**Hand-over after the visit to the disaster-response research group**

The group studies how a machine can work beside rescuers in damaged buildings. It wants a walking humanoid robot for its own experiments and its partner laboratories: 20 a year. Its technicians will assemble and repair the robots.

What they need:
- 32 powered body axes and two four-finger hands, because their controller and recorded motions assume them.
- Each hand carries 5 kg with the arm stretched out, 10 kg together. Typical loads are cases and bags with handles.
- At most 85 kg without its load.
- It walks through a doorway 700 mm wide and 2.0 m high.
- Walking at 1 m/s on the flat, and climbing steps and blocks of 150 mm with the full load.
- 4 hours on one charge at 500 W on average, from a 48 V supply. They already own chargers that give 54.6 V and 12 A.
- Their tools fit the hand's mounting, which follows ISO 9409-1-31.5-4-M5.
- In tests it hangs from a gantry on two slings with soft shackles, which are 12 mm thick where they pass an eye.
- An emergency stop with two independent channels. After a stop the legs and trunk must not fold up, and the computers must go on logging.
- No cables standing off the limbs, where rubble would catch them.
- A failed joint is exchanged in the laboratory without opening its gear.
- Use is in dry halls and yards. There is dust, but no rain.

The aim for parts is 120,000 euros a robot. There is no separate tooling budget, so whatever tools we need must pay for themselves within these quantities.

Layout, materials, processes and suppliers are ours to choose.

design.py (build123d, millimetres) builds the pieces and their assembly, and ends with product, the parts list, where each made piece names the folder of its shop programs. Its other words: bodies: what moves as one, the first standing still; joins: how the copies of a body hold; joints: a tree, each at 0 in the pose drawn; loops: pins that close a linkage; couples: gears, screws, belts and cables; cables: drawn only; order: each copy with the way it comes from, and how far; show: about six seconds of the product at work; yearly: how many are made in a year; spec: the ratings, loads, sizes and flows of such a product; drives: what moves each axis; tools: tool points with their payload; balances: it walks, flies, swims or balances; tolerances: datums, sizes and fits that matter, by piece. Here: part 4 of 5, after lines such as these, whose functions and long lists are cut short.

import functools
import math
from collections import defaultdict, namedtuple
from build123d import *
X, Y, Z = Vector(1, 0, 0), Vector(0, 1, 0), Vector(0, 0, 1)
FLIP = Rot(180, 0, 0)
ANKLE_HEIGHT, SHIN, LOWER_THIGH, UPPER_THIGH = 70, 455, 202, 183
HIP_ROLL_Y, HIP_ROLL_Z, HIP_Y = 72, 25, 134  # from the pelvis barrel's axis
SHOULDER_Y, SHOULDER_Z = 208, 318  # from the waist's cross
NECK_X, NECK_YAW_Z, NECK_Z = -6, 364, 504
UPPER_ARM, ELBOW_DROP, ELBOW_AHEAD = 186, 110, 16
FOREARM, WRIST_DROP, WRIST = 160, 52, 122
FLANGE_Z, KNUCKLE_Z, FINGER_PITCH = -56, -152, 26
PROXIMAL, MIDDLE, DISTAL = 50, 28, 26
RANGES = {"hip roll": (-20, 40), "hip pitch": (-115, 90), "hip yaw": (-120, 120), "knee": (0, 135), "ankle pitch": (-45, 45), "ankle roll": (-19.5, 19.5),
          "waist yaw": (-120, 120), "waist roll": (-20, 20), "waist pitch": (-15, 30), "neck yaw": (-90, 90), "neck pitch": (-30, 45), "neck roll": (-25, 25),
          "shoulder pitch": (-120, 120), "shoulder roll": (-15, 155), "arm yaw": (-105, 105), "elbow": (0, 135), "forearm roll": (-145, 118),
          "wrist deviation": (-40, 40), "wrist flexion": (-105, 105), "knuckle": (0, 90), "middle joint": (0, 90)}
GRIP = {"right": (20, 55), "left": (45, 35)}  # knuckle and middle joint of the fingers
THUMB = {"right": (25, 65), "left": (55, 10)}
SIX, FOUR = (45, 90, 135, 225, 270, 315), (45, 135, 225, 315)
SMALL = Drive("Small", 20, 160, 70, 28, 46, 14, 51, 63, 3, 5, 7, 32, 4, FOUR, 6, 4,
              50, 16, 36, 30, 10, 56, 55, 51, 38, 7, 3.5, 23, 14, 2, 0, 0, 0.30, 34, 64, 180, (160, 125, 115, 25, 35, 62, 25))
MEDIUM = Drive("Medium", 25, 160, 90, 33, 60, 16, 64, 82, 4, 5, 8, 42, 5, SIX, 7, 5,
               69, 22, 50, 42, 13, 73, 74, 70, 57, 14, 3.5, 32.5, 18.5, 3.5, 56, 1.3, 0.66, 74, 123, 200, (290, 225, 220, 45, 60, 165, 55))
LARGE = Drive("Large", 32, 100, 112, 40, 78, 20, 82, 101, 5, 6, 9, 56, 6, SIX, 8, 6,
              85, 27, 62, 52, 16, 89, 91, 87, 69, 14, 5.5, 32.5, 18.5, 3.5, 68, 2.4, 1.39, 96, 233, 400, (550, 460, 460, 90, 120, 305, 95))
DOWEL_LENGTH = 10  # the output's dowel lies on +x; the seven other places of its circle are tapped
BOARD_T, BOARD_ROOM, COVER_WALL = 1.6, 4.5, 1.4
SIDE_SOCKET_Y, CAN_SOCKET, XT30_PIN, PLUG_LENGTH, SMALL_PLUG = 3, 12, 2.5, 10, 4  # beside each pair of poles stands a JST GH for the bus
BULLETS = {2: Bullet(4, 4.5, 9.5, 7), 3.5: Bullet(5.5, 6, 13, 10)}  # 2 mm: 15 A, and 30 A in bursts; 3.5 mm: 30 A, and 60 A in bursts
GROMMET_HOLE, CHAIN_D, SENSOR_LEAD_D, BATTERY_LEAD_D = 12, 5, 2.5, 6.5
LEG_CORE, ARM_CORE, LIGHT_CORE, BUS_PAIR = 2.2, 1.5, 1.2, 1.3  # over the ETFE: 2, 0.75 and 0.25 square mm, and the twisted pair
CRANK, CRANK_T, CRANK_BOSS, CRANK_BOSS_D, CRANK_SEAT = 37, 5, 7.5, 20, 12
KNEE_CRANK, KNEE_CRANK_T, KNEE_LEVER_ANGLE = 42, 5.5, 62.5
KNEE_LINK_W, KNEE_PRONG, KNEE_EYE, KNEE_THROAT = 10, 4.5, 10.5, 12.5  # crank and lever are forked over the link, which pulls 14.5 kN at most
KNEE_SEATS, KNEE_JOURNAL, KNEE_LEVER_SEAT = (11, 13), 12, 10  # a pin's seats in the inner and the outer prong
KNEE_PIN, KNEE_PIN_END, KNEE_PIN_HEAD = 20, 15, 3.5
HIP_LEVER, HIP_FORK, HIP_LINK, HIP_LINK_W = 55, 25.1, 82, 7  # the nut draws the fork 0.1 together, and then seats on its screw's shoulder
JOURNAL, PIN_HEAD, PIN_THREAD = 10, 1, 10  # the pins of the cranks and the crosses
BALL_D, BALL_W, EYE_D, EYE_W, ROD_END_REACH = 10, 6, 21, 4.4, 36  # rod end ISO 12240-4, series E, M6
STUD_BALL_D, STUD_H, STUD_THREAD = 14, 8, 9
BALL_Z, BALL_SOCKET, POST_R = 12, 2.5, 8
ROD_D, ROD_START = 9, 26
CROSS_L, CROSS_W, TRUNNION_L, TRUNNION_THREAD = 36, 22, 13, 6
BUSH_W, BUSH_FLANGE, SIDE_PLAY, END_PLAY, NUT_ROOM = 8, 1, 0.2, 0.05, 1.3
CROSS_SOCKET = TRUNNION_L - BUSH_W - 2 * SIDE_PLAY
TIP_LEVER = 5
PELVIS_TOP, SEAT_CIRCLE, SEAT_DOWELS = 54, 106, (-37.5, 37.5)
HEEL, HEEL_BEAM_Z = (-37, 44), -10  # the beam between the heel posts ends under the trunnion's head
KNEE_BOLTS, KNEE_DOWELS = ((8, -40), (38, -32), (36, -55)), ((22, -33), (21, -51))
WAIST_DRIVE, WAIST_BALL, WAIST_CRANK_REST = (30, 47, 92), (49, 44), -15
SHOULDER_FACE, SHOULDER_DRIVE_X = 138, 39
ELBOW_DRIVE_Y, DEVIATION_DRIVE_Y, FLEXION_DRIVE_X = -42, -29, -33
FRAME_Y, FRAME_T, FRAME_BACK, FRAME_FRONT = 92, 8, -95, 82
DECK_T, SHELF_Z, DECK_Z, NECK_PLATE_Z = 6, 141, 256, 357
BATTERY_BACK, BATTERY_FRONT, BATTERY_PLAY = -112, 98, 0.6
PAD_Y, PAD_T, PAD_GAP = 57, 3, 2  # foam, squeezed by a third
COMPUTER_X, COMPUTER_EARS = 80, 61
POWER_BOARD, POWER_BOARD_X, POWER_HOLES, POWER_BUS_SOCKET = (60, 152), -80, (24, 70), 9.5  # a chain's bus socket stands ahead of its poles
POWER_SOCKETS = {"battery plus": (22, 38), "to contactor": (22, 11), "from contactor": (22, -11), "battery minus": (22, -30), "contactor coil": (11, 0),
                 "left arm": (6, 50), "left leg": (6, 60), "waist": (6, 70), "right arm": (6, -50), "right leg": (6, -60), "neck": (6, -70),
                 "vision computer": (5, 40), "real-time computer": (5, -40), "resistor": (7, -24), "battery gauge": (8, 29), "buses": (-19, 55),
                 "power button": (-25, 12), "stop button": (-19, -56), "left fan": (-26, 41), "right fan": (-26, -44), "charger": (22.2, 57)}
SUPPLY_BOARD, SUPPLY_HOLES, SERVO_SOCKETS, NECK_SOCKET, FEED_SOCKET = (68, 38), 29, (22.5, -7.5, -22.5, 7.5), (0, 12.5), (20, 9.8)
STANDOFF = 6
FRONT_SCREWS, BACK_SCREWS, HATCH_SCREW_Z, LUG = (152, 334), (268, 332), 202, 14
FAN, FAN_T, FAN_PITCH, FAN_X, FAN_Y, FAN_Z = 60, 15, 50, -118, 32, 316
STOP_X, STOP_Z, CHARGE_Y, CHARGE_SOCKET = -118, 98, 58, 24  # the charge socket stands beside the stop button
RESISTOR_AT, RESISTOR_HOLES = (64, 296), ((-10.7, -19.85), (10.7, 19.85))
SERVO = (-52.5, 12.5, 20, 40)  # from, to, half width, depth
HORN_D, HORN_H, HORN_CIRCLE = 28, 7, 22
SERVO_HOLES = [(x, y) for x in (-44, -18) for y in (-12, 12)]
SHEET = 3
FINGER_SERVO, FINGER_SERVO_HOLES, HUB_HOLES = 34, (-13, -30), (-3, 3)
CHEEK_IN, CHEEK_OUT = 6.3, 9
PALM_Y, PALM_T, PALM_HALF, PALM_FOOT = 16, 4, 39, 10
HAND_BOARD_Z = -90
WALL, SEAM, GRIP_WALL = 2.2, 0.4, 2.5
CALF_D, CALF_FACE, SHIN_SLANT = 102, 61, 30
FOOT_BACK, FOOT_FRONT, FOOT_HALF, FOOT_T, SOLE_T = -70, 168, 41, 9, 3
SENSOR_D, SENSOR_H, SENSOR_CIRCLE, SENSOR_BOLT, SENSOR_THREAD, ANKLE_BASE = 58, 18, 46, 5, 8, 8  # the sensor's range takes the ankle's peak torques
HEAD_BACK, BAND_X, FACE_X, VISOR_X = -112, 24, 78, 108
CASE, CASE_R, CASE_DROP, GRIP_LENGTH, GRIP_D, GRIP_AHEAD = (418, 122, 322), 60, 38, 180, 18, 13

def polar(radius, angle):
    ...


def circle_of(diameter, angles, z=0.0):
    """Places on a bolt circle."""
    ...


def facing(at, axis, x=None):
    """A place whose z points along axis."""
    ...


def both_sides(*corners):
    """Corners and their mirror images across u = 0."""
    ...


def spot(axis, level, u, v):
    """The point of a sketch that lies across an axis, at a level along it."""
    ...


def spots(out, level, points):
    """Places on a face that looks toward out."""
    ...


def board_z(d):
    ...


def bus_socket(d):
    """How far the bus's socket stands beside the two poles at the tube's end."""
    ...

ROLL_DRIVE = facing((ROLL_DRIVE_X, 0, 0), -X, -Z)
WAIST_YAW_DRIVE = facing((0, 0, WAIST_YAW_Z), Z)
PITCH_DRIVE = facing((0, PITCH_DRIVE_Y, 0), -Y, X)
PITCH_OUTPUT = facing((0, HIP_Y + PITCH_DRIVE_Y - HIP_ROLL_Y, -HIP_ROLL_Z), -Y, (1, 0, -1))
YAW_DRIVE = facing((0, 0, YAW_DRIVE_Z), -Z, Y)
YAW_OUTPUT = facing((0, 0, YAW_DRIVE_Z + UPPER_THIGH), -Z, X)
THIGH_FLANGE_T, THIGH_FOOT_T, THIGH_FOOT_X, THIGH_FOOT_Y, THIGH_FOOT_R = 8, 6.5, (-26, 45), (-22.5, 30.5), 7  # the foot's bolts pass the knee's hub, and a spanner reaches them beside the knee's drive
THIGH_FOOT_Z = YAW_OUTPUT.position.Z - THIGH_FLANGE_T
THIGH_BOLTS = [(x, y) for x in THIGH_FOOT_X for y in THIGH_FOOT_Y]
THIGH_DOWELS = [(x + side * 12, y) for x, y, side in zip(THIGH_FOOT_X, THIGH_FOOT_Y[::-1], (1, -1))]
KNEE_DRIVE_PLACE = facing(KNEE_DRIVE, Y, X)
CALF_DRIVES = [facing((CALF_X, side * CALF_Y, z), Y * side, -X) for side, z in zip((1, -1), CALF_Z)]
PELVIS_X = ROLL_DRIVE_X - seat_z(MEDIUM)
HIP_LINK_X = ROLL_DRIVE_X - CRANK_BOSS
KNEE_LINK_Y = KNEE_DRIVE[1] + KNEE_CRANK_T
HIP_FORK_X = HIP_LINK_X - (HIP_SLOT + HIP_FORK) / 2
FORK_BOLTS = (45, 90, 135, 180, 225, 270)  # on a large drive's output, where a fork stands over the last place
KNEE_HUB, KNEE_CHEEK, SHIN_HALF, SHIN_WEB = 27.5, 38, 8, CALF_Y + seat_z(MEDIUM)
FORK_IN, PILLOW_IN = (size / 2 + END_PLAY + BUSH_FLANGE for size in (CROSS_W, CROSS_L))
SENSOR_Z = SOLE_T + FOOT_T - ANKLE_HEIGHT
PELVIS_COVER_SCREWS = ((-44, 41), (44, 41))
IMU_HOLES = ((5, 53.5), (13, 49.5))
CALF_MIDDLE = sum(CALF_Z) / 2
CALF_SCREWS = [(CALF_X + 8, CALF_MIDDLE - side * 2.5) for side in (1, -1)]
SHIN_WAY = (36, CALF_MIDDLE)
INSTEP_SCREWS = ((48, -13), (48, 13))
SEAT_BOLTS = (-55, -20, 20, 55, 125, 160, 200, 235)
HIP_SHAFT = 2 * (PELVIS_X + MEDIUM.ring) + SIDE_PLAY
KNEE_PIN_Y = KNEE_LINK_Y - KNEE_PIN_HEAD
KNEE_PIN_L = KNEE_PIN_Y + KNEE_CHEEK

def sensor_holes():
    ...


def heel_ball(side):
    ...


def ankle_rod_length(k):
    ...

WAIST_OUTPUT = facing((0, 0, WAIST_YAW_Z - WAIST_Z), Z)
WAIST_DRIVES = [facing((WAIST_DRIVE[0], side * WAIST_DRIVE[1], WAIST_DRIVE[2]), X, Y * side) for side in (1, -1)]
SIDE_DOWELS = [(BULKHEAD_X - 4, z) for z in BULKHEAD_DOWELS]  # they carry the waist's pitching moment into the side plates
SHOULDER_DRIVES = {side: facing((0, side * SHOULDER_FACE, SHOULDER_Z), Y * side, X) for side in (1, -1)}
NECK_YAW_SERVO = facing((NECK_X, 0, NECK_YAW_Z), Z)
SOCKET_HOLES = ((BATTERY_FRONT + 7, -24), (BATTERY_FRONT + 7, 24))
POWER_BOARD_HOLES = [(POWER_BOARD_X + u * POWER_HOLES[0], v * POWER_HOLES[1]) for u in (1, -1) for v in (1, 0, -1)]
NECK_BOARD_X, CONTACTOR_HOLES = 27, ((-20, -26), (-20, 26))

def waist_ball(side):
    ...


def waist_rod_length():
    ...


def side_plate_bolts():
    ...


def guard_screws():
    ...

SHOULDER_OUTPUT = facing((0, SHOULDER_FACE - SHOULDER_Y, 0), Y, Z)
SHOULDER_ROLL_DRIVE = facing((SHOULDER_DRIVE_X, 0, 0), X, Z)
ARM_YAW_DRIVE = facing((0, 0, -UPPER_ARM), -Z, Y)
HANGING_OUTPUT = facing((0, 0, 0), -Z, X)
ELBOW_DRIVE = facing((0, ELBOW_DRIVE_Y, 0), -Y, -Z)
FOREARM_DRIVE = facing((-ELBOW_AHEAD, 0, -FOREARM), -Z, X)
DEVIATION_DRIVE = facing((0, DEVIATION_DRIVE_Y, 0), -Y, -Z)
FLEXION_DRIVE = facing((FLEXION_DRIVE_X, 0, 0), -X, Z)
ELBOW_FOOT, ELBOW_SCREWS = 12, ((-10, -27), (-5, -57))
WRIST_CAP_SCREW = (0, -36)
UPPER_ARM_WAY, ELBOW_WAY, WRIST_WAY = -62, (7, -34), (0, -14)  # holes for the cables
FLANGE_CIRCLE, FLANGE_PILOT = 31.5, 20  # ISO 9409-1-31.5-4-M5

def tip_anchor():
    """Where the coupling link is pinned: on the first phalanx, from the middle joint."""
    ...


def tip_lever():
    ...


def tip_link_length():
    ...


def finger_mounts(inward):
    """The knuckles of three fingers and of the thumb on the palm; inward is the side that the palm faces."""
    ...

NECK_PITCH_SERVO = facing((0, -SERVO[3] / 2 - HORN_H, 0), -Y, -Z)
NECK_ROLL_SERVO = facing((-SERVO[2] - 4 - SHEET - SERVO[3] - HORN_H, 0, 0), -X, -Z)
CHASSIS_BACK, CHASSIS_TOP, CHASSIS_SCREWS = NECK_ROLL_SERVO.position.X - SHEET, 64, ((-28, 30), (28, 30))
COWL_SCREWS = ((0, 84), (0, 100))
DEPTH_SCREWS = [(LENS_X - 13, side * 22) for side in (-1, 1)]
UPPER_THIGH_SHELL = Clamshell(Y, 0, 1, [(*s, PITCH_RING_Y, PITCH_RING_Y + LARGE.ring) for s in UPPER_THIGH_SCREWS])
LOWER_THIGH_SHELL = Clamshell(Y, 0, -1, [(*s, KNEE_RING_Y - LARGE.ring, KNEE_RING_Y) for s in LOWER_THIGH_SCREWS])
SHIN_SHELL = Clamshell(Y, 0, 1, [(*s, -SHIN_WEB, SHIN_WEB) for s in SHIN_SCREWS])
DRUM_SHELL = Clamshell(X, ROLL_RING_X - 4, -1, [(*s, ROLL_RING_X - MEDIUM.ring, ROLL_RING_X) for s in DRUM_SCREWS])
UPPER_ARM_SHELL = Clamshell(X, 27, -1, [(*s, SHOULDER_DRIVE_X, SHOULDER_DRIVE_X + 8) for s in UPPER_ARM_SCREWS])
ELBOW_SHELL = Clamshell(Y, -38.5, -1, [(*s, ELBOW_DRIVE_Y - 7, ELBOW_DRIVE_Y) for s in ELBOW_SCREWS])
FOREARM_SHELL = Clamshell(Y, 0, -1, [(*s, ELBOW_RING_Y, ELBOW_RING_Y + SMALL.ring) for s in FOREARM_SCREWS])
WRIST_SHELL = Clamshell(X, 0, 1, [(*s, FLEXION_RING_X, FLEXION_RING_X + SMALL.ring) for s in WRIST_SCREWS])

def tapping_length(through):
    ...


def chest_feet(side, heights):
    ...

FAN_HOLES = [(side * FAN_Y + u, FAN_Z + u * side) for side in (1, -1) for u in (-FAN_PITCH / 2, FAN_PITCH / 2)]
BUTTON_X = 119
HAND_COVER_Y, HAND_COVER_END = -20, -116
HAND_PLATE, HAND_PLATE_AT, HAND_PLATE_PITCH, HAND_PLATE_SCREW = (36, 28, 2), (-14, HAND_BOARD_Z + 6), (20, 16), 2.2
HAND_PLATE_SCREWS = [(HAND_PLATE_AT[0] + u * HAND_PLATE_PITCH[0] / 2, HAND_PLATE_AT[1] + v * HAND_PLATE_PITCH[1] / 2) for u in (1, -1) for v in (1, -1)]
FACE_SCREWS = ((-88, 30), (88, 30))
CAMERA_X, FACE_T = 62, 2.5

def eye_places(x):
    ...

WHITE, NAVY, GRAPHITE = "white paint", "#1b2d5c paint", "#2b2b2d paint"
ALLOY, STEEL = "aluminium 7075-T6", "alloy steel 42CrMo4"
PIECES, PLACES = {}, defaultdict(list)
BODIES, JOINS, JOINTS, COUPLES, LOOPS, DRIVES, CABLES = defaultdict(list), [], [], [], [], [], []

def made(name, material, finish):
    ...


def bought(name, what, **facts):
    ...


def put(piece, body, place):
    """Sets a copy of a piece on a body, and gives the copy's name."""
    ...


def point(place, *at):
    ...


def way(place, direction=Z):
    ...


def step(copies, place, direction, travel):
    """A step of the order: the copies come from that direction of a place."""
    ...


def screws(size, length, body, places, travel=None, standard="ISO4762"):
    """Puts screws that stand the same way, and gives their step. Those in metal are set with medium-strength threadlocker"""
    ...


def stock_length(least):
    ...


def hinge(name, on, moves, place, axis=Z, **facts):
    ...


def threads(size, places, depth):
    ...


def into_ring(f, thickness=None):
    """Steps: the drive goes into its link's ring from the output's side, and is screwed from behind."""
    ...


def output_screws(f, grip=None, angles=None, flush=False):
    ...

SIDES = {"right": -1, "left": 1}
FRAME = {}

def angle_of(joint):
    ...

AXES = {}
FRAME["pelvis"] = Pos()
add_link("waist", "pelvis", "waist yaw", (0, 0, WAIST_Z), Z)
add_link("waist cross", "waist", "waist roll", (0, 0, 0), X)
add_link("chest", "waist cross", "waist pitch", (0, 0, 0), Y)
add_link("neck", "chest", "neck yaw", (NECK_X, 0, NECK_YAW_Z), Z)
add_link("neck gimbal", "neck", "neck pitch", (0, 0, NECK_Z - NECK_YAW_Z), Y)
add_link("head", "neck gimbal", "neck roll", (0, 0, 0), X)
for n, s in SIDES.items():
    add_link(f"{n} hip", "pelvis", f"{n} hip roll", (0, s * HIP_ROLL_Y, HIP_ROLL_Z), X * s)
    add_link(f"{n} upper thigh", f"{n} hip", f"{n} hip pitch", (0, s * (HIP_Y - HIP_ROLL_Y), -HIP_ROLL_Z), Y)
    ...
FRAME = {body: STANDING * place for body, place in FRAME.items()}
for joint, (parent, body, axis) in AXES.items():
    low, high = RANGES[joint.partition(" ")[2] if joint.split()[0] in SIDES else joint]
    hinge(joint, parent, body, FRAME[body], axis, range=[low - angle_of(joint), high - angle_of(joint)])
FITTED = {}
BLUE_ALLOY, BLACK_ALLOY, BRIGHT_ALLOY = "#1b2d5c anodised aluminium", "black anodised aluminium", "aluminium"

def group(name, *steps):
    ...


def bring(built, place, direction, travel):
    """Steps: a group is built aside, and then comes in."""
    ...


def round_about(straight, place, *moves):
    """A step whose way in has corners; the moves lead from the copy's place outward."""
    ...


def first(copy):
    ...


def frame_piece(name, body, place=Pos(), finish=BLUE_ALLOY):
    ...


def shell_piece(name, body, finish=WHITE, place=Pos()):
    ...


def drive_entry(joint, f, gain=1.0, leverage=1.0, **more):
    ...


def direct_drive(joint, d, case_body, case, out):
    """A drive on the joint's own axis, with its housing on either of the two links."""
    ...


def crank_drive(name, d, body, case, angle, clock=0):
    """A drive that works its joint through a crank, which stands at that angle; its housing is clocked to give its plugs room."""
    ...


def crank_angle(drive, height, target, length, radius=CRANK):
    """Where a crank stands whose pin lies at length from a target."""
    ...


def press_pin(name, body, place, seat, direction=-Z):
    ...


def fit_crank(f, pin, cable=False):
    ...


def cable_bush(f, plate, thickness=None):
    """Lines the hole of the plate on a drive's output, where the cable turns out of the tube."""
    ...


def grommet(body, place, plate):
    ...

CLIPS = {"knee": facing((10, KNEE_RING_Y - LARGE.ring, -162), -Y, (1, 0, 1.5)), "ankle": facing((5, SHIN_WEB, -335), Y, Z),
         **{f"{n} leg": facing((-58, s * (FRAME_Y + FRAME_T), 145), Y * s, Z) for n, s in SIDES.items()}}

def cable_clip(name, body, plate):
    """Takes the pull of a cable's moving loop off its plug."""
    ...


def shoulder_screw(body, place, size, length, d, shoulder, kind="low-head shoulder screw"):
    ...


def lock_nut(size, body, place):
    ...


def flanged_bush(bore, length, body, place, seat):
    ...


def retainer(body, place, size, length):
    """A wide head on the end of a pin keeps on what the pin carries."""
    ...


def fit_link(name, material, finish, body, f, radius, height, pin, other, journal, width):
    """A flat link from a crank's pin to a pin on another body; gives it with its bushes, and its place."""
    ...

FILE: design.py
def fit_rod(name, f, other, ball):
    """A push rod with a rod end on a crank, and a wide-angle ball joint on a post of another body; ball is that one's place."""
    body, top = f.out_body.replace("crank", "rod"), f.out * Pos(CRANK, 0, BALL_Z)
    run = ball.position - top.position
    length, run = run.length, run.normalized()
    across = Vector(way(top)) - run * Vector(way(top)).dot(run)
    axis = facing(top.position, run)
    shank = [{"male": True, "d": 6, "pitch": 1, "from": [-ROD_END_REACH / 2, 0, 0], "to": [-ROD_END_REACH, 0, 0]}]
    stud = [{"male": True, "d": 8, "pitch": 1.25, "from": [0, 0, -STUD_H], "to": [0, 0, -STUD_H - STUD_THREAD]}]
    eye, joint = "male rod end ISO 12240-4 series E, 6 mm, 10 kN", "wide-angle ball joint, M6 shank and M8 stud with locking patch, 6 kN"
    ends = [([put(bought("Rod end", eye, finish="steel", material="steel", threads=shank), body, facing(top.position, across, -run)),
              put(bought("Rod end ball", eye, finish="chrome", material="steel"), f.out_body, top)], axis * Pos(0, 0, ROD_START) * FLIP),
            ([put(bought("Ball joint", joint, finish="steel", material="steel", threads=shank), body, facing(ball.position, across, run)),
              put(bought("Ball stud", joint, finish="chrome", material="steel", threads=stud), other, ball)], axis * Pos(0, 0, length - ROD_START))]
    steps = [first(put(made(name, STEEL, "blackened steel"), body, axis))]
    for k, (parts, end) in enumerate(ends):
        nut = put(bought("Thin nut M6", "ISO4035 M6"), body, end)
        steps += bring(group(f"{body} end {k + 1}", {"put": parts}, step(nut, end, -Z, 18)), end, Z, 16)
    JOINTS.append({"name": body, "type": "ball", "on": f.out_body, "moves": body, "at": point(top), "axis": way(top), "range": {"tilt": [-8, 8], "lean": [-8, 8], "turn": [-60, 60]}})
    LOOPS.append({"between": [body, other], "at": point(ball), "type": "ball"})
    return [*bring(group(body, steps), ball, Z, STUD_THREAD + 3), shoulder_screw(f.out_body, top * Pos(0, 0, -BALL_W / 2 - 2), 5, 6, 6, BALL_W + 2)]


def fork_bushes(body, seat):
    """Their flanges take the cross's thrust."""
    return [flanged_bush(10, BUSH_W - BUSH_FLANGE, body, FRAME[body] * (Pos(0, 0, -SHIN) if "shin" in body else Pos()) * facing(Y * side * FORK_IN, Y * -side), seat) for side in (1, -1)]


def pillow_bushes(body, seat):
    return [flanged_bush(10, BUSH_W - BUSH_FLANGE, body, FRAME[body] * facing(X * side * PILLOW_IN, X * -side), seat) for side in (1, -1)]


def trunnions(cross, axis, half):
    return [shoulder_screw(cross, FRAME[cross] * facing(axis * side * (half - CROSS_SOCKET), axis * side), 6, TRUNNION_THREAD, JOURNAL, TRUNNION_L) for side in (1, -1)]


def tapping(body, places, through, travel=None):
    return screws(2.9, tapping_length(through), body, places, travel, "TAPPING")


def fit_clamshell(body, shell, halves, finish=WHITE, place=Pos(), travel=70, mirror_y=False, slant=0):
    """halves: the pieces on the plus and the minus side of the seam."""
    frame, sign = FRAME[body] * place, -1 if mirror_y else 1
    flip = lambda v: Vector(v.X, sign * v.Y, v.Z)
    heads = [frame * facing(flip(spot(shell.axis, (b if shell.heads > 0 else a) + shell.heads * GRIP_WALL, u, v)), flip(shell.axis * shell.heads)) for u, v, a, b in shell.screws]
    steps = [step(shell_piece(name, body, finish, place * Rot(0, -slant, 0)), frame, flip(shell.axis * side), travel) for name, side in zip(halves, (1, -1))]
    return steps + [tapping(body, heads, GRIP_WALL + shell.screws[0][3] - shell.screws[0][2], 110)]


# ---- Legs

def fit_foot(n):
    body = f"{n} foot"
    at = FRAME[body]
    plate = frame_piece("Foot plate", body, finish=NAVY)
    what = f"six-axis force-torque sensor {SENSOR_D} x {SENSOR_H} of hardened stainless steel, 4 kN and 300 N m, safe to twice that, CAN with terminator"
    sensor = put(bought("Force sensor", what, finish="steel", material="stainless steel", grams=260, threads=threads(SENSOR_BOLT, sensor_holes(), SENSOR_THREAD)), body, at * Pos(0, 0, SENSOR_Z))
    bracket = frame_piece("Ankle bracket", body, finish=BLACK_ALLOY)
    return plate, group(body, first(plate), step(sensor, at, Z, 10),
                        screws(SENSOR_BOLT, 16, body, [at * p * FLIP for p in circle_of(SENSOR_CIRCLE, FOUR, SENSOR_Z - FOOT_T)], standard="ISO10642"),
                        bring(group(f"{n} ankle bracket", first(bracket), pillow_bushes(body, bracket)), at, Z, 10),
                        screws(SENSOR_BOLT, 14, body, [at * p for p in circle_of(SENSOR_CIRCLE, FOUR, SENSOR_Z + SENSOR_H + ANKLE_BASE)], 50))


def fit_shin(n):
    """The shin with its two drives, the ankle and the foot; and its lever cheek."""
    body, cross, foot = f"{n} shin", f"{n} ankle cross", f"{n} foot"
    at, frame = FRAME[body], frame_piece("Shin frame", body)
    steps, later = [first(frame), *fork_bushes(body, frame), grommet(body, spots(Y, SHIN_WEB, [SHIN_WAY])[0], frame), cable_clip("ankle", body, frame)], []
    for k, (name, side) in enumerate((("upper", 1), ("lower", -1))):
        ball = FRAME[foot] * facing(heel_ball(side), Y * side)
        f = crank_drive(f"{n} {name} calf", MEDIUM, body, CALF_DRIVES[k], crank_angle(at * CALF_DRIVES[k], BALL_Z, ball.position, ankle_rod_length(k)), 60)
        drive_entry(f"{n} ankle {('pitch', 'roll')[k]}", f, 2, (1, HEEL[1] / CRANK)[k], **{"with": f"{n} ankle {('roll', 'pitch')[k]}"})
        steps += into_ring(f, 2 * SHIN_WEB)
        later += fit_crank(f, "Ball seat") + fit_rod(("Long ankle rod", "Short ankle rod")[k], f, foot, ball)
    dowels = [put(bought("Dowel 6x30", "ISO2338 6x30"), body, p) for p in (at * q for q in spots(Y, -15, KNEE_DOWELS))]
    JOINS.extend([dowel, frame, "press"] for dowel in dowels)
    cheek = frame_piece("Knee lever cheek", body)
    steps += [step(dowels, at, Y, 30), step(cheek, at, Y, 15), step(frame_piece("Knee plain cheek", body), at, -Y, 15),
              screws(6, 45, body, [at * p for p in spots(-Y, -SHIN_HALF - 16, KNEE_BOLTS)])]
    plate, built = fit_foot(n)
    steps += [step(put(made("Cross", STEEL, "blackened steel"), cross, FRAME[cross]), at, -Z, 30), *trunnions(cross, Y, CROSS_W / 2), *bring(built, FRAME[foot], -Z, 30), *trunnions(cross, X, CROSS_L / 2),
              *fit_clamshell(body, SHIN_SHELL, ("Shin left shell", "Shin right shell"), travel=50, slant=SHIN_SLANT), *later]
    for turn in (Pos(), Pos(0, 0, 2 * CALF_MIDDLE) * FLIP):
        steps += [step(shell_piece("Calf cover", body, NAVY, turn), at * turn, Y, 60), screws(3, 8, body, [at * turn * p for p in spots(Y, SHIN_WEB + GRIP_WALL, CALF_SCREWS[:1])], 70)]
    sole = put(made("Sole", "rubber NR", "black rubber"), foot, FRAME[foot] * Pos(0, 0, -ANKLE_HEIGHT))
    JOINS.append([sole, plate, "glue"])
    return group(body, steps, step(shell_piece("Instep cover", foot), FRAME[foot], X, 90),
                 tapping(foot, [FRAME[foot] * p for p in spots(-Z, SENSOR_Z - FOOT_T + 4, INSTEP_SCREWS)], FOOT_T - 4), step(sole, FRAME[foot], -Z, 10)), cheek


def fit_knee(n):
    """The link is pinned in the crank's fork on the bench, where an anvil backs the crank. They go on the knee's drive, and the shin's lever slides over the link's free eye."""
    lower, shin, lever = f"{n} lower thigh", f"{n} shin", polar(KNEE_CRANK, KNEE_LEVER_ANGLE)
    knee = crank_drive(f"{n} knee", LARGE, lower, KNEE_DRIVE_PLACE, angle_of(f"{n} knee") - KNEE_LEVER_ANGLE)
    drive_entry(f"{n} knee", knee)
    far, head = FRAME[shin] * spots(Y, KNEE_LINK_Y, [lever])[0], FRAME[shin] * facing(Y * KNEE_PIN_Y, Y)
    link, _ = fit_link("Knee link", STEEL, "blackened steel", f"{n} knee link", knee, KNEE_CRANK, KNEE_CRANK_T, point(far), shin, KNEE_JOURNAL, KNEE_LINK_W)
    crank, pin = put(made("Knee crank", ALLOY, BLACK_ALLOY), knee.out_body, knee.out), put(made("Knee pin", STEEL, "steel"), shin, head)
    PIECES["Knee pin"]["threads"] = [{"male": True, "d": 12, "pitch": 1.75, "from": [0, 0, -KNEE_PIN_L - 0.5], "to": [0, 0, -KNEE_PIN_L - NUT_ROOM * 12]}]
    built, cheek = fit_shin(n)
    pinned = group(knee.out_body, first(crank), bring(link, knee.out, X, 25), press_pin("Knee crank pin", knee.out_body, knee.out * Pos(KNEE_CRANK, 0, KNEE_CRANK_T), crank, Z))
    # The link swings freely on its pin until the shin is on, and is held clear of the crank's screws while they are driven.
    return [*into_ring(knee), *bring(pinned, knee.out, Z, 8), output_screws(knee, KNEE_CRANK_T, FORK_BOLTS, True),
            *bring(built, FRAME[lower], -Z, 60), step(pin, head, Z, KNEE_PIN_L + 20), lock_nut(12, shin, head * Pos(0, 0, -KNEE_PIN_L) * FLIP),
            press_pin("Knee lever pin", shin, far, cheek, Z)]


def fit_leg(n, s):
    hip, upper, lower = (f"{n} {part}" for part in ("hip", "upper thigh", "lower thigh"))
    turn, title = Rot(0, 0, 90 - 90 * s), n.capitalize()
    yaw = direct_drive(f"{n} hip yaw", MEDIUM, upper, turn * YAW_DRIVE, YAW_OUTPUT)
    pitch = direct_drive(f"{n} hip pitch", LARGE, upper, turn * PITCH_DRIVE, turn * PITCH_OUTPUT)
    yoke, flange, thigh = frame_piece("Hip yoke", hip, turn), frame_piece("Thigh flange", lower), frame_piece("Thigh frame", lower)
    dowels = [put(bought("Dowel 5x10", "ISO2338 5x10"), lower, FRAME[lower] * p) for p in spots(Z, THIGH_FOOT_Z - DOWEL_LENGTH / 2, THIGH_DOWELS)]
    JOINS.extend([dowel, flange, "press"] for dowel in dowels)
    return group(f"{n} leg", first(frame_piece("Hip bracket", upper, turn)), into_ring(yaw), into_ring(pitch),
                 bring(group(hip, first(yoke), [flanged_bush(12, 12, hip, FRAME[hip] * facing(X * side * (PELVIS_X - 1.1), X * side), yoke) for side in (1, -1)]), pitch.out, Z, 10),
                 output_screws(pitch, angles=FORK_BOLTS), cable_bush(pitch, yoke),
                 bring(group(f"{n} thigh flange", first(flange), step(dowels, yaw.out, Z, 10)), yaw.out, Z, 10), output_screws(yaw, THIGH_FLANGE_T, flush=True), cable_bush(yaw, flange, THIGH_FLANGE_T),
                 bring(group(lower, first(thigh), [flanged_bush(KNEE_PIN, 20, lower, FRAME[lower] * facing((0, side * KNEE_HUB, -LOWER_THIGH), Y * side), thigh) for side in (1, -1)]), yaw.out, Z, 10),
                 screws(5, 14, lower, [FRAME[lower] * p for p in spots(-Z, THIGH_FOOT_Z - THIGH_FOOT_T, THIGH_BOLTS)], 220, "ISO4017"),
                 cable_clip("knee", lower, thigh), fit_knee(n),
                 fit_clamshell(lower, LOWER_THIGH_SHELL, ("Lower thigh left shell", "Lower thigh right shell")),
                 fit_clamshell(upper, UPPER_THIGH_SHELL, (f"{title} thigh outer shell", f"{title} thigh inner shell"), travel=95, mirror_y=s < 0))

def fit_pelvis():
    """The pelvis with its three drives; then the legs are hung on it, and its covers go on last."""
    at, halves, legs, covers = FRAME["pelvis"], [], [], []
    for n, s in SIDES.items():
        turn, hip = Rot(0, 0, 90 - 90 * s), f"{n} hip"
        pin = point(FRAME[hip] * turn, HIP_LINK_X, 0, -HIP_LEVER)
        roll = crank_drive(f"{n} hip roll", MEDIUM, "pelvis", turn * ROLL_DRIVE, crank_angle(at * turn * ROLL_DRIVE, CRANK_BOSS, pin, HIP_LINK))
        drive_entry(f"{n} hip roll", roll, leverage=HIP_LEVER / CRANK)
        link, eye = fit_link("Hip link", ALLOY, BLACK_ALLOY, f"{n} hip link", roll, CRANK, CRANK_BOSS, pin, hip, JOURNAL, HIP_LINK_W)
        plate = frame_piece("Pelvis plate", "pelvis", turn)
        dowels = [put(bought("Dowel 5x10", "ISO2338 5x10"), "pelvis", at * turn * p) for p in circle_of(SEAT_CIRCLE, SEAT_DOWELS, PELVIS_TOP - 5.5)]
        JOINS.extend([dowel, plate, "press"] for dowel in dowels)
        halves.append(group(f"{n} pelvis half", first(plate), step(dowels, at, Z, 10), into_ring(roll), fit_crank(roll, "Hip crank pin", cable=True),
                            bring(link, eye, Z, 10), retainer(roll.out_body, eye * Pos(0, 0, HIP_LINK_W + SIDE_PLAY), 4, 4)))
        covers += [step(shell_piece("Pelvis cover", "pelvis", NAVY, turn), at * turn, X, 110), screws(3, 10, "pelvis", [at * turn * p for p in spots(X, PELVIS_X + MEDIUM.ring + GRIP_WALL, PELVIS_COVER_SCREWS)])]
        head = at * facing((-PELVIS_X - MEDIUM.ring, s * HIP_ROLL_Y, HIP_ROLL_Z), -X)
        fork = FRAME[hip] * facing((s * (HIP_FORK_X + HIP_FORK / 2), 0, -HIP_LEVER), -X)  # both screws go in from behind
        legs += [*bring(fit_leg(n, s), at, Y * s, 60), step(put(made("Hip shaft", STEEL, "steel"), "pelvis", head), head, Z, HIP_SHAFT + 5), retainer("pelvis", head * Pos(0, 0, -HIP_SHAFT) * FLIP, 6, 8),
                 shoulder_screw(hip, fork * Pos(0, 0, HIP_FORK / 2 - 25), 8, 13, JOURNAL, 25, "shoulder screw ISO 7379"),
                 round_about(lock_nut(8, hip, fork * Pos(0, 0, -HIP_FORK / 2) * FLIP), at, X * 15, (0, -s * 100, -100))]
    unit = put(bought("Inertial unit", "inertial measurement unit 16 x 16 x 7, CAN with terminator", finish="black plastic", material="aluminium", grams=6), "pelvis", at)
    halves[1]["steps"] += [step(unit, at, -Z, 10), screws(2, 12, "pelvis", [at * p for p in spots(-Z, PELVIS_TOP - 15, IMU_HOLES)])]
    yaw = direct_drive("waist yaw", MEDIUM, "pelvis", WAIST_YAW_DRIVE, WAIST_OUTPUT * Rot(0, 0, 180))
    seat = group("waist seat", first(frame_piece("Waist seat", "pelvis")), into_ring(yaw))
    return [halves[0], first("@right pelvis half"), *bring(halves[1], at, X, 30), *bring(seat, at, Z, 20),
            screws(4, 12, "pelvis", [at * p for p in circle_of(SEAT_CIRCLE, SEAT_BOLTS, PELVIS_TOP + 5)], 100), *legs, *covers]


# ---- Chest, neck and head

def fit_board(name, place, holes, size, body="chest"):
    """A board on pillars; its screws go through them into the deck."""
    pillar = bought(f"Spacer {size:g}x{STANDOFF}", f"round spacer {size + 0.2:g} x {2 * size:g} x {STANDOFF}", finish="aluminium", material="aluminium")
    return [step([put(pillar, body, place * Pos(*h, 0)) for h in holes], place, Z, 8), step(put(made(name, "FR4", "green"), body, place * Pos(0, 0, STANDOFF)), place, Z, 10),
            screws(size, 12, body, [place * Pos(*h, STANDOFF + BOARD_T) for h in holes])]


def fit_computer(name, what, place, grams):
    return [step(put(bought(name, what, finish="black anodised aluminium", material="aluminium", grams=grams), "chest", place), place, Z, 10),
            screws(3, 6, "chest", [place * Pos(0, side * COMPUTER_EARS, 2) for side in (1, -1)], 80)]


RESISTOR = facing((RESISTOR_AT[0], -FRAME_Y - FRAME_T, RESISTOR_AT[1]), -Y)


def fit_resistor():
    """The right side plate takes its heat."""
    place = FRAME["chest"] * RESISTOR
    resistor = bought("Braking resistor", "wirewound resistor in an aluminium case, 2.2 ohm, 1 kJ a pulse", finish="gold anodised aluminium", material="aluminium", grams=32)
    return [step(put(resistor, "chest", place), place, Z, 10), screws(3, 8, "chest", [place * p for p in spots(Z, 2, RESISTOR_HOLES)], 20)]


def fit_neck_servo(joint, case_body, case, out):
    parent, child, _ = AXES[joint]
    what = "bus servo 40 x 65 x 47, 225:1, 12 V 5 A, 8.4 N m"
    holes = threads(2.5, spots(Z, -HORN_H, SERVO_HOLES) + spots(-Z, -HORN_H - SERVO[3], SERVO_HOLES), 7)
    horn_body = child if case_body == parent else parent
    parts = [put(bought("Neck servo", what, finish="black plastic", material="aluminium", grams=143, threads=holes), case_body, FRAME[case_body] * case),
             put(bought("Neck servo horn", what, finish="aluminium", material="aluminium", grams=10, threads=threads(2.5, circle_of(HORN_CIRCLE, FOUR), 6)), horn_body, FRAME[horn_body] * out)]
    DRIVES.append({"joint": joint, "by": parts, "rated": 2.8, "peak": 8.4, "speed": 270, "brake": False})
    return parts


def fit_chest():
    at, waist = FRAME["chest"], FRAME["waist"]
    bracket, bulkhead = frame_piece("Waist bracket", "waist", finish=BLACK_ALLOY), frame_piece("Bulkhead", "chest", finish=BRIGHT_ALLOY)
    drives, rods = [], []
    for k, (n, s) in enumerate((("left", 1), ("right", -1))):
        ball = waist * facing(waist_ball(s), X)
        f = crank_drive(f"{n} waist", MEDIUM, "chest", WAIST_DRIVES[k], crank_angle(at * WAIST_DRIVES[k], BALL_Z, ball.position, waist_rod_length()), -60 * s)
        drive_entry(("waist pitch", "waist roll")[k], f, 2, WAIST_BALL[k] / CRANK, **{"with": ("waist roll", "waist pitch")[k]})
        drives += into_ring(f) + fit_crank(f, "Ball seat", cable=True)
        rods += fit_rod("Waist rod", f, "waist", ball)
    shelf, deck, top = at * Pos(0, 0, SHELF_Z), at * Pos(0, 0, DECK_Z), at * Pos(0, 0, NECK_PLATE_Z)
    over = deck * Pos(0, 0, DECK_T)
    lower_deck = group("lower deck", first(frame_piece("Chest deck", "chest", Pos(0, 0, SHELF_Z), BRIGHT_ALLOY)),
                       fit_computer("Real-time computer", "fanless x86 computer with six CAN FD ports and Ethernet, 12 V 25 W", shelf * Pos(COMPUTER_X, 0, 0) * FLIP, 420),
                       step(put(bought("Battery socket", "blind-mate battery socket 60 V 60 A", finish="black plastic", material="PBT-GF30", grams=30), "chest", shelf * Pos(0, 0, DECK_T)), at, Z, 10),
                       screws(3, 10, "chest", [shelf * p for p in spots(Z, DECK_T + 5, SOCKET_HOLES)], 40))
    upper_deck = group("upper deck", first(frame_piece("Chest deck", "chest", Pos(0, 0, DECK_Z + DECK_T) * FLIP, BRIGHT_ALLOY)),
                       fit_computer("Vision computer", "GPU computer module with carrier and heat sink, 12 V 40 W", over * Pos(COMPUTER_X, 0, 0), 380),
                       fit_board("Power board", over * Pos(POWER_BOARD_X, 0, 0), [(x - POWER_BOARD_X, y) for x, y in POWER_BOARD_HOLES], 3),
                       fit_board("Servo supply board", over * Pos(NECK_BOARD_X, 0, 0) * Rot(0, 0, 90), both_sides((SUPPLY_HOLES, 0)), 2.5),
                       step(put(bought("Contactor", "sealed DC contactor 100 A, coil 12 V 4 W", finish="black plastic", material="PBT-GF30", grams=130), "chest", over), at, Z, 10),
                       screws(3, 8, "chest", [over * p for p in spots(Z, 3, CONTACTOR_HOLES)], 50))
    neck_plate = group("neck plate", first(frame_piece("Neck plate", "chest", Pos(0, 0, NECK_PLATE_Z), BRIGHT_ALLOY)),
                       step(fit_neck_servo("neck yaw", "chest", NECK_YAW_SERVO, Pos()), at, -Z, 15), screws(2.5, 8, "chest", [top * Pos(NECK_X + x, y, 3) for x, y in SERVO_HOLES]))
    small, large = side_plate_bolts()
    sides = []
    for n, s in SIDES.items():
        turn = Rot(90 - 90 * s, 0, 0)
        pitch = direct_drive(f"{n} shoulder pitch", MEDIUM, "chest", SHOULDER_DRIVES[s], turn * SHOULDER_OUTPUT)
        side_plate = frame_piece("Side plate", "chest", Pos(0, s * (FRAME_Y + FRAME_T / 2), 0), BRIGHT_ALLOY)
        plate = group(f"{n} side plate", first(side_plate), into_ring(pitch), fit_resistor() if s < 0 else [])
        heads = lambda holes: [at * p for p in spots(Y * s, s * (FRAME_Y + FRAME_T), holes)]
        dowels = [put(bought("Dowel 4x12", "ISO2338 4x12"), "chest", at * p) for p in spots(Y * s, s * (FRAME_Y - 6), SIDE_DOWELS)]
        JOINS.extend([dowel, bulkhead, "press"] for dowel in dowels)
        sides.append([step(dowels, at, Y * s, 10), *bring(plate, at, Y * s, 50), screws(4, 14, "chest", heads(large)), cable_clip(f"{n} leg", "chest", side_plate), screws(3, 16, "chest", heads(small))])
    frame = group("chest frame", first(bulkhead), fork_bushes("chest", bulkhead), drives, sides[0][:-1], bring(lower_deck, at, Y, 100), bring(upper_deck, at, Y, 200), bring(neck_plate, at, Z, 60), sides[0][-1], sides[1])
    return [*bring(group("waist bracket", first(bracket), pillow_bushes("waist", bracket)), waist, Z, 10), output_screws(FITTED["waist yaw"]), cable_bush(FITTED["waist yaw"], bracket),
            step(put(made("Cross", STEEL, "blackened steel"), "waist cross", FRAME["waist cross"]), waist, Z, 30), *trunnions("waist cross", X, CROSS_L / 2),
            *bring(frame, at, Z, 40), *trunnions("waist cross", Y, CROSS_W / 2), *rods]


def fit_switch(name, what, finish, place, panel_t):
    thread = {"d": 22, "pitch": 1}
    switch = put(bought(name, what, finish=finish, material="PC", grams=30, threads=[{"male": True, **thread, "from": [0, 0, 0], "to": [0, 0, -14]}]), "chest", place)
    seat = place * Pos(0, 0, -panel_t) * FLIP
    nut = put(bought("Switch nut", "ring nut M22 x 1", finish="black plastic", material="PA6", threads=[{"male": False, **thread, "from": [0, 0, 0], "to": [0, 0, 4]}]), "chest", seat)
    return [step(switch, place, Z, 45), step(nut, seat, Z, 40)]


def fit_chest_shells():
    at = FRAME["chest"]
    front, back, front_skirt, back_skirt = (shell_piece(name, "chest") for name in ("Chest front", "Chest back", "Front skirt", "Back skirt"))
    JOINS.extend([[front_skirt, front, "glue"], [back_skirt, back, "glue"]])
    fans = [put(bought("Fan", "axial fan 60 x 60 x 15, 12 V 1.5 W, 28 cubic m an hour", finish="black plastic", material="PBT-GF30", grams=35), "chest", at * p) for p in spots(X, FAN_X, both_sides((FAN_Y, FAN_Z)))]
    fix = lambda side, heights: screws(3, 10, "chest", [at * foot * Pos(0, 0, GRIP_WALL) for foot in chest_feet(side, heights)], 50)
    battery = put(bought("Battery", "lithium-polymer pack 48 V 2 kWh, 13 high-energy silicon-anode pouch cells of 800 Wh a litre in a hard case, 120 A for 10 s, with protection board, thermistors and gauge on CAN", finish="dark grey plastic", material="PC-ABS", grams=8500), "chest", at * Pos(0, 0, SHELF_Z + DECK_T))
    guard = frame_piece("Battery guard", "chest", finish=BRIGHT_ALLOY)
    pads = [put(bought("Battery pad", "self-adhesive EPDM foam strip 30 x 7 x 3", finish="black rubber", material="foam", grams=0.1), "chest", at * p)
            for p in spots(X, BATTERY_BACK - PAD_GAP, both_sides((PAD_Y, HATCH_SCREW_Z)))]
    JOINS.extend([pad, guard, "glue"] for pad in pads)
    return [*bring(group("chest front", first(front), step(front_skirt, at, -Z, 10), fit_switch("Power button", "latching push button 22 mm, 60 V 1 A", "white plastic", at * facing((BUTTON_X, 0, SHOULDER_Z), X), 2.5)), at, X, 130),
            fix(1, FRONT_SCREWS),
            *bring(group("chest back", first(back), step(back_skirt, at, -Z, 10), step(fans, at, X, 10), tapping("chest", [at * p for p in spots(X, FAN_X + FAN_T, FAN_HOLES)], FAN_T, 130),
                         fit_switch("Stop button", "emergency stop mushroom button 22 mm, latching, two break contacts, 60 V 3 A", "red plastic", at * facing((STOP_X + 3, 0, STOP_Z), -X), 9),
                         fit_switch("Charge socket", "keyed two-pole panel socket 22 mm with touch-proof contacts and screw cap, 60 V 20 A", "black plastic", at * facing((STOP_X + 3, CHARGE_Y, STOP_Z), -X), 9)), at, -X, 135),
            fix(-1, BACK_SCREWS), step(battery, at, -X, 240), *bring(group("battery guard", first(guard), step(pads, at, X, 10)), at, -X, 45),
            screws(4, 30, "chest", [at * p for p in guard_screws()], standard="ISO10642"), step(shell_piece("Battery hatch", "chest"), at, -X, 40), fix(-1, [HATCH_SCREW_Z])]


def fit_head():
    neck, gimbal, at = FRAME["neck"], FRAME["neck gimbal"], FRAME["head"]
    back = lambda servo: [gimbal * servo * p for p in spots(-Z, -HORN_H - SERVO[3] - SHEET, SERVO_HOLES)]
    pitch_horn = Pos(0, 0, NECK_Z - NECK_YAW_Z) * NECK_PITCH_SERVO
    horn_screws = lambda body, horn, grip: screws(2.5, stock_length(grip + 4), body, [FRAME[body] * horn * p for p in circle_of(HORN_CIRCLE, FOUR, grip)])
    servos = group("neck servos", first(put(made("Neck gimbal", "aluminium 5052-H32", BLACK_ALLOY), "neck gimbal", gimbal)),
                   step(fit_neck_servo("neck roll", "neck gimbal", NECK_ROLL_SERVO, NECK_ROLL_SERVO), at, -X, 10), screws(2.5, 8, "neck gimbal", back(NECK_ROLL_SERVO), 60),
                   step(fit_neck_servo("neck pitch", "neck gimbal", NECK_PITCH_SERVO, pitch_horn), gimbal, -Y, 50), screws(2.5, 8, "neck gimbal", back(NECK_PITCH_SERVO)))
    camera_holes = spots(-Z, CHASSIS_TOP, DEPTH_SCREWS)
    depth = put(bought("Depth camera", "stereo depth camera 90 x 25 x 42, USB 5 V 2.5 W", finish="dark grey plastic", material="aluminium", grams=90, threads=threads(3, camera_holes, 6)), "head", at)
    chassis = group("head chassis", first(put(made("Head chassis", "aluminium 5052-H32", BLACK_ALLOY), "head", at)), step(depth, at, Z, 10), screws(3, 8, "head", [at * p * Pos(0, 0, SHEET) for p in camera_holes]))
    face, visor = shell_piece("Face plate", "head"), shell_piece("Visor", "head", GRAPHITE)
    brow = put(made("Brow window", "acrylic", "#15151a plastic"), "head", at * facing((FACE_X + FACE_T - 2, 0, 95), X))
    eyes = []
    for eye, camera in zip(eye_places(FACE_X + FACE_T - 1.5), eye_places(CAMERA_X)):
        ring = put(made("Eye ring", "aluminium 6061-T6", "#6a6666 anodised aluminium"), "head", at * eye)
        JOINS.append([ring, face, "glue"])
        eyes += [step(put(made("Eye window", "acrylic", "#1a1815 plastic"), "head", at * eye), at, X, 10), step(ring, at, X, 10),
                 step(put(bought("Eye camera", "colour camera module 32 x 32, USB 5 V 1 W", finish="black plastic", material="FR4", grams=14), "head", at * camera * Rot(0, 0, 90)), at, -X, 25),
                 tapping("head", [at * camera * Pos(side * 12.5, 0, -3) * FLIP for side in (1, -1)], 3, 50)]
    JOINS.extend([[visor, face, "glue"], [brow, face, "glue"]])
    return [step(frame_piece("Neck post", "neck", finish=BLACK_ALLOY), neck, Z, 10), horn_screws("neck", Pos(), 5),
            step(shell_piece("Neck cowl", "neck", "#0c1226 paint"), neck, Z, 160), screws(3, 8, "neck", [neck * p for p in spots(-Y, NECK_PITCH_SERVO.position.Y - 6 - GRIP_WALL, COWL_SCREWS)]),
            *bring(servos, neck, Y, 10), horn_screws("neck", pitch_horn, 6), *bring(chassis, at, -X, 10), horn_screws("head", NECK_ROLL_SERVO, SHEET),
            step(shell_piece("Head shell", "head"), at, -X, 140), tapping("head", [at * p for p in spots(X, NECK_ROLL_SERVO.position.X, CHASSIS_SCREWS)], SHEET, 130),
            step(shell_piece("Head band", "head", NAVY), at, X, 60), *bring(group("face", first(face), eyes, step(brow, at, X, 10), step(visor, at, X, 10)), at, X, 70),
            tapping("head", [at * p for p in spots(-X, BAND_X - 4 - GRIP_WALL, FACE_SCREWS)], GRIP_WALL, 150)]


# ---- Arms and hands

FINGERS = ("index finger", "middle finger", "ring finger", "thumb")


def tip_angle(bend):
    """How far the crossed link bends the fingertip when the middle joint is bent."""
    anchor = (Rot(0, 0, -bend) * Pos(*tip_anchor())).position - Vector(MIDDLE, 0)
    spread = math.acos((anchor.length ** 2 + TIP_LEVER ** 2 - tip_link_length() ** 2) / (2 * anchor.length * TIP_LEVER))
    return math.degrees(math.atan2(anchor.Y, anchor.X) + spread) - 225


def fit_finger(name, hand, mount, angles):
    bodies = first_part, middle, tip, coupler = [f"{name} {part}" for part in ("first phalanx", "middle phalanx", "tip", "link")]
    root = FRAME[hand] * mount
    FRAME[first_part] = root * Rot(0, -angles[0], 0)
    servo = FRAME[first_part] * Pos(PROXIMAL, 0, 0)
    FRAME[middle] = servo * Rot(0, -angles[1], 0)
    FRAME[tip] = FRAME[middle] * Pos(MIDDLE, 0, 0) * Rot(0, -tip_angle(angles[1]), 0)
    what, pairs = "micro worm-gear servo 12 x 12 x 40, self-locking, 12 V 0.4 A, 0.8 N m", []
    hub_threads = threads(2, spots(-Y, -CHEEK_IN, [(x, 0) for x in HUB_HOLES]), 12.5)
    for kind, angle, on, moves, case in (("knuckle", angles[0], hand, first_part, root), ("middle joint", angles[1], first_part, middle, servo)):
        pairs.append([put(bought("Finger servo", what, finish="black plastic", material="steel", grams=15), on, case),
                      put(bought("Finger servo hub", what, finish="steel", material="steel", grams=3, threads=hub_threads), moves, FRAME[moves])])
        hinge(f"{name} {kind}", on, moves, FRAME[moves], -Y, range=[limit - angle for limit in RANGES[kind]])
        DRIVES.append({"joint": f"{name} {kind}", "by": pairs[-1], "rated": 0.4, "peak": 0.8, "speed": 120, "brake": True})
    pins = [frame * facing((x, CHEEK_OUT, z), Y) for frame, (x, z) in ((servo, tip_anchor()), (FRAME[tip], tip_lever()))]
    hinge(f"{name} tip joint", middle, tip, FRAME[tip], -Y)
    hinge(coupler, first_part, coupler, pins[0])
    LOOPS.append({"between": [coupler, tip], "at": point(pins[1]), "axis": way(pins[1])})
    end = frame_piece("Fingertip", tip, finish="#2a5aa6 anodised aluminium")
    pad = put(made("Finger pad", "silicone", "dark grey rubber"), tip, FRAME[tip] * Pos(0, 0, 5))
    JOINS.append([pad, end, "glue"])
    hub_screws = lambda body, length: screws(2, length, body, [FRAME[body] * p for p in spots(-Y, -CHEEK_OUT, [(x, 0) for x in HUB_HOLES])])
    case_screws = lambda body, case, length, side=-1: screws(2, length, body, [case * p for p in spots(Z * side, 6 * side, [(x, 0) for x in FINGER_SERVO_HOLES])])
    coupling = put(made("Tip link", "stainless steel 304", "steel"), coupler, facing(pins[0].position, way(pins[0]), pins[1].position - pins[0].position) * Pos(0, 0, 0.1))
    built = group(name, first(frame_piece("First phalanx", first_part, finish=BLACK_ALLOY)), step(pairs[1], servo, -Z, 20), case_screws(first_part, servo, 14),
                  step(pairs[0], root, -X, 20), hub_screws(first_part, 18), step(frame_piece("Middle phalanx", middle, finish="#2a5aa6 anodised aluminium"), FRAME[middle], X, 20), hub_screws(middle, 8),
                  step(end, FRAME[middle], X, 20), shoulder_screw(tip, FRAME[tip] * facing(Y * CHEEK_IN, -Y), 2, 2.5, 3, 15.4), step(pad, FRAME[tip], Z, 4), step(coupling, servo, Y, 5),
                  [shoulder_screw(body, p, 2, 2.5, 3, 1.7) for body, p in zip((first_part, tip), pins)])
    return [*bring(built, root, X, 45), case_screws(hand, root, 16, 1 if "thumb" in name else -1)]


def fit_hand(n, s):
    body, inward = f"{n} hand", -s
    at, title = FRAME[body], n.capitalize()
    palm, dowel = frame_piece(f"{title} palm", body, finish="#a09c98 anodised aluminium"), put(bought("Dowel 5x10", "ISO2338 5x10"), body, at * Pos(FLANGE_CIRCLE / 2, 0, FLANGE_Z - 5))
    JOINS.append([dowel, palm, "press"])
    steps = [*bring(group(f"{n} palm", first(palm), step(dowel, at, Z, 10)), at, -Z, 10), screws(5, 16, body, [at * p * FLIP for p in circle_of(FLANGE_CIRCLE, FOUR, FLANGE_Z - PALM_FOOT)], 90)]
    for k, (finger, mount) in enumerate(zip(FINGERS, finger_mounts(inward))):
        steps += fit_finger(f"{n} {finger}", body, mount, (THUMB if k == 3 else GRIP)[n])
    out = Y * -inward
    cover = shell_piece(f"{title} hand cover", body, "#1d4a8c paint" if s < 0 else NAVY)
    plate = put(made("Hand plate", "aluminium 5052-H32", "aluminium"), body, at * facing(spot(Y, inward * HAND_COVER_Y, *HAND_PLATE_AT), out))
    return steps + [step(put(made("Servo supply board", "FR4", "green"), body, at * facing((0, inward * 2, HAND_BOARD_Z), out, X * inward)), at, out, 30), step(cover, at, out, 40),
                    screws(2.5, 10, body, [at * p for p in spots(out, inward * (2 - BOARD_T - GRIP_WALL), both_sides((SUPPLY_HOLES, HAND_BOARD_Z)))], 30), step(plate, at, out, 5),
                    screws(HAND_PLATE_SCREW, 6.5, body, [at * p for p in spots(out, inward * (HAND_COVER_Y - HAND_PLATE[2]), HAND_PLATE_SCREWS)], standard="TAPPING")]


def fit_case():
    """Its grip lies in the hook of the right hand's fingers."""
    finger, slope = "right middle finger middle phalanx", math.degrees(math.asin(1.5 / MIDDLE))
    seat = FRAME["right hand"].inverse() * FRAME[finger] * Pos(0.45 * MIDDLE, 0, 0) * Rot(0, slope, 0) * Pos(0, 0, 6.5 - 0.45 * 1.5 + GRIP_D / 2)
    at = FRAME["right hand"] * Pos(seat.position + X * GRIP_AHEAD)
    part = lambda name, finish, grams, place=Pos(): put(bought(name, "soft first-aid case with carrying strap, packed", finish=finish, material="fabric", grams=grams, prop=True), "case", at * place)
    parts = [part("Case", "#e0303c plastic", 1900), part("Case zip", "black plastic", 40), part("Case grip", "#e0303c plastic", 30), *(part("Case strap", "black plastic", 15, Rot(0, 0, a)) for a in (0, 180))]
    hinge("case", finger, "case", at, X, slack=True)
    return {"put": parts, "path": [way(at, Z * 9), way(at, Y * 150)]}


def fit_arm(n, s):
    shoulder, upper, elbow_link, forearm, wrist_link, wrist, hand = (f"{n} {part}" for part in ("shoulder", "upper arm", "elbow link", "forearm", "wrist link", "wrist", "hand"))
    turn, title = Rot(90 - 90 * s, 0, 0), n.capitalize()
    pitch = FITTED[f"{n} shoulder pitch"]
    roll = direct_drive(f"{n} shoulder roll", MEDIUM, shoulder, turn * SHOULDER_ROLL_DRIVE, SHOULDER_ROLL_DRIVE)
    yaw = direct_drive(f"{n} arm yaw", SMALL, upper, ARM_YAW_DRIVE, HANGING_OUTPUT)
    elbow = direct_drive(f"{n} elbow", SMALL, forearm, ELBOW_DRIVE, Pos(ELBOW_AHEAD, 0, -ELBOW_DROP) * ELBOW_DRIVE)
    twist = direct_drive(f"{n} forearm roll", SMALL, forearm, FOREARM_DRIVE, HANGING_OUTPUT)
    deviation = direct_drive(f"{n} wrist deviation", SMALL, wrist, DEVIATION_DRIVE, Pos(0, 0, -WRIST_DROP) * DEVIATION_DRIVE)
    flexion = direct_drive(f"{n} wrist flexion", SMALL, wrist, Pos(0, 0, -WRIST) * FLEXION_DRIVE, FLEXION_DRIVE)
    root, frame = frame_piece("Shoulder bracket", shoulder, turn), frame_piece("Upper arm bracket", upper)
    elbow_hanger, wrist_hanger, yoke = frame_piece("Elbow bracket", elbow_link), frame_piece("Wrist bracket", wrist_link), frame_piece("Hand yoke", hand)
    lower = group(forearm, first(frame_piece("Forearm bracket", forearm)), into_ring(twist), into_ring(elbow),
                  step(wrist_hanger, twist.out, Z, 10), output_screws(twist), cable_bush(twist, wrist_hanger),
                  bring(group(wrist, first(frame_piece("Wrist frame", wrist)), into_ring(deviation), into_ring(flexion)), deviation.out, -Z, 10), output_screws(deviation, 7),
                  fit_clamshell(wrist, WRIST_SHELL, ("Wrist front shell", "Wrist back shell"), travel=50),
                  step(yoke, flexion.out, Z, 10), output_screws(flexion, 7), cable_bush(flexion, yoke, 7), step(shell_piece("Wrist cap", hand, NAVY), flexion.out, Z, 10),
                  screws(3, 8, hand, [FRAME[hand] * facing((FLEXION_DRIVE_X - 7 - GRIP_WALL, *WRIST_CAP_SCREW), -X)]), fit_hand(n, s),
                  fit_clamshell(forearm, FOREARM_SHELL, ("Forearm left shell", "Forearm right shell"), travel=55))
    arm = group(f"{n} arm", first(frame), grommet(upper, facing((SHOULDER_DRIVE_X + 8, 0, UPPER_ARM_WAY), X), frame), into_ring(yaw),
                step(elbow_hanger, yaw.out, Z, 10), output_screws(yaw, ELBOW_FOOT), cable_bush(yaw, elbow_hanger, ELBOW_FOOT),
                bring(lower, elbow.out, -Z, 10), output_screws(elbow, 7), fit_clamshell(elbow_link, ELBOW_SHELL, ("Elbow left cover", "Elbow right cover"), NAVY, travel=100),
                [fit_case()] if s < 0 else [])
    return [step(root, pitch.out, Z, 10), output_screws(pitch), round_about(cable_bush(pitch, root), pitch.out, Z * 9, Y * 45), *into_ring(roll),
            *fit_clamshell(shoulder, DRUM_SHELL, ("Shoulder drum front", "Shoulder drum back"), NAVY, turn, 60),
            *bring(arm, roll.out, Z, 10), output_screws(roll, 8), cable_bush(roll, frame, 8),
            *fit_clamshell(upper, UPPER_ARM_SHELL, (f"{title} upper arm front", f"{title} upper arm back"), travel=110, mirror_y=s < 0)]


ORDER = [*fit_pelvis(), *fit_chest(), *fit_chest_shells(), *fit_head(), *fit_arm("right", -1), *fit_arm("left", 1)]


# ======== Wiring ========
# A station on a cable's way: its body, where it lies, and the line that it keeps there, if any.
# Each lead is made up on the bench with all its plugs. Whatever lead passes a tube has bullets and a bus plug at the end that is threaded; the wide flat plugs pass no tube.

BOARD_TOP = DECK_Z + DECK_T + STANDOFF + BOARD_T
CHEST_BOARD = FRAME["chest"] * Pos(POWER_BOARD_X, 0, BOARD_TOP)
NECK_BOARD = FRAME["chest"] * Pos(NECK_BOARD_X, 0, BOARD_TOP) * Rot(0, 0, 90)


def via(body, *points, place=Pos()):
    return [(body, (FRAME[body] * place * Pos(p)).position, None) for p in points]


def held(body, place, at, line):
    return [(body, (place * Pos(at)).position, Vector(way(place, line)))]


def ends_at(body, at, line):
    return held(body, FRAME[body], at, line)


def through_clip(name, body, d=CHAIN_D):
    return [s for x in (5, -5) for s in held(body, FRAME[body] * CLIPS[name], (x, 0, d / 2 + 1.2), X)]

def headings(stations):
    for k, (_, _, line) in enumerate(stations):
        run = sum(((b[1] - a[1]).normalized() for a, b in zip(stations[max(k - 1, 0):k + 1], stations[max(k, 1):k + 2])), Vector())
        yield line * math.copysign(1, line.dot(run)) if line is not None else run.normalized()


def cable(*ways, d, finish="black rubber"):
    stations = [s for some in ways for s in some]
    CABLES.append({"d": d, "finish": finish, "through": [[body, [round(v, 2) for v in at], [round(v, 4) for v in run]] for (body, at, _), run in zip(stations, headings(stations))]})


def lead(start, *ways, end, core):
    """A red and a black core, and the bus's twisted pair if the plugs have it, laid up together in an open braid between two plugs."""
    middle, (first_run, last_run) = [s for some in ways for s in some], ([(plug[0][-1][0], (plug[0][-1][1] + plug[1][-1][1]) / 2, plug[0][-1][2])] for plug in (start, end))
    runs, acrosses = list(headings(first_run + middle + last_run)), [(start[0][-1][1] - start[1][-1][1]).normalized()]
    for before, run in zip(runs, runs[1:]):
        acrosses.append(acrosses[-1] - (before + run) * (acrosses[-1].dot(run) / (1 + before.dot(run))))
    twist = acrosses[-1].get_signed_angle(end[0][-1][1] - end[1][-1][1], runs[-1])
    for (off, angle, d, finish), head, tail in zip(((0.54, -20, core, "red plastic"), (0.54, 200, core, "black plastic"), (0.55, 90, BUS_PAIR, "white plastic")), start, end):
        wire = []
        for k, (body, at, _) in enumerate(middle, 1):
            aside, up = polar(core * off, angle + twist * k / (len(middle) + 1))
            wire.append((body, at + acrosses[k] * aside + runs[k].cross(acrosses[k]) * up, runs[k]))
        cable(head, wire, tail[::-1], d=d, finish=finish)


def plugged(body, place, out, *pins):
    """A plug's wires, from the socket's mouth to the plug's back; a pin is its place and the plug's length."""
    return [held(body, place, at, out) + held(body, place, Vector(at) + out * length, out) for at, length in pins]


def twin_end(body, at, out, across, place=None):
    """Two wires that leave a unit, or a small plug, side by side."""
    return plugged(body, place or FRAME[body], out, *((Vector(at) + across * side, SMALL_PLUG) for side in (1, -1)))


def flat_plug(body, place, mouth, out):
    aside = Z.cross(out)
    return plugged(body, place, out, *((Vector(*mouth, 1) + aside * k, SMALL_PLUG) for k in (-4, 4, 0)))


def board_of(f):
    """The top of a drive's board."""
    return f.case * Pos(0, 0, board_z(f.d) - BOARD_T) * FLIP


def side_plug(name, side):
    """In the socket at a drive's rim."""
    f = FITTED[name]
    x = side * f.d.side_socket
    if f.d is SMALL:
        return flat_plug(f.case_body, board_of(f), (x, 0), X)
    poles = BULLETS[f.d.bullet]
    return plugged(f.case_body, board_of(f), X * side, *(((x, SIDE_SOCKET_Y + k * side * poles.pitch / 2, poles.shroud / 2), poles.plug) for k in (1, -1)), ((x - 1.5 * side, SIDE_SOCKET_Y - CAN_SOCKET, 2), SMALL_PLUG))


def tube_plug(name):
    """In the sockets that face the end of a drive's tube: this end of a lead is the one that is threaded."""
    f = FITTED[name]
    y, poles = -f.d.tube_socket, BULLETS[f.d.bullet]
    red, black, pair = plugged(f.case_body, board_of(f), Y, *(((k * poles.pitch / 2, y, poles.shroud / 2), poles.plug) for k in (-1, 1)), ((bus_socket(f.d), y, 2), SMALL_PLUG))
    return red, black, pair + held(f.case_body, board_of(f), (6, -4.5, 2), Vector(-0.6, 0.7, -0.3).normalized())


def into_tube(name, lane=(0, 0)):
    """From a drive's output to the rear end of its tube; the joint's turn twists the wires along it."""
    f = FITTED[name]
    return held(f.out_body, f.case, (*lane, -2), Z) + held(f.case_body, f.case, (*lane, board_z(f.d) + 6), Z)


def out_of_tube(name):
    return into_tube(name)[::-1]


def heavy_plug(socket):
    """Upright on the power board: an XT30 or a leg's two bullets, and the bus's socket if a chain starts there."""
    (x, y), half = POWER_SOCKETS[socket], BULLETS[LARGE.bullet].pitch / 2 if socket.endswith("leg") else XT30_PIN
    return plugged("chest", CHEST_BOARD, Z, *(((x + k * half, y, 8), PLUG_LENGTH) for k in (-1, 1)), ((x + POWER_BUS_SOCKET, y, 4), SMALL_PLUG))


def light_plug(socket):
    return plugged("chest", CHEST_BOARD, Z, ((*POWER_SOCKETS[socket], 4), SMALL_PLUG))[0]


def light_twin(socket):
    return twin_end("chest", (*POWER_SOCKETS[socket], 4), Z, Y * 0.625, CHEST_BOARD)


def on_stud(name, out):
    """A ring lug, flat or angled."""
    return plugged("chest", CHEST_BOARD, out, ((*POWER_SOCKETS[name], 8), 8))[0]
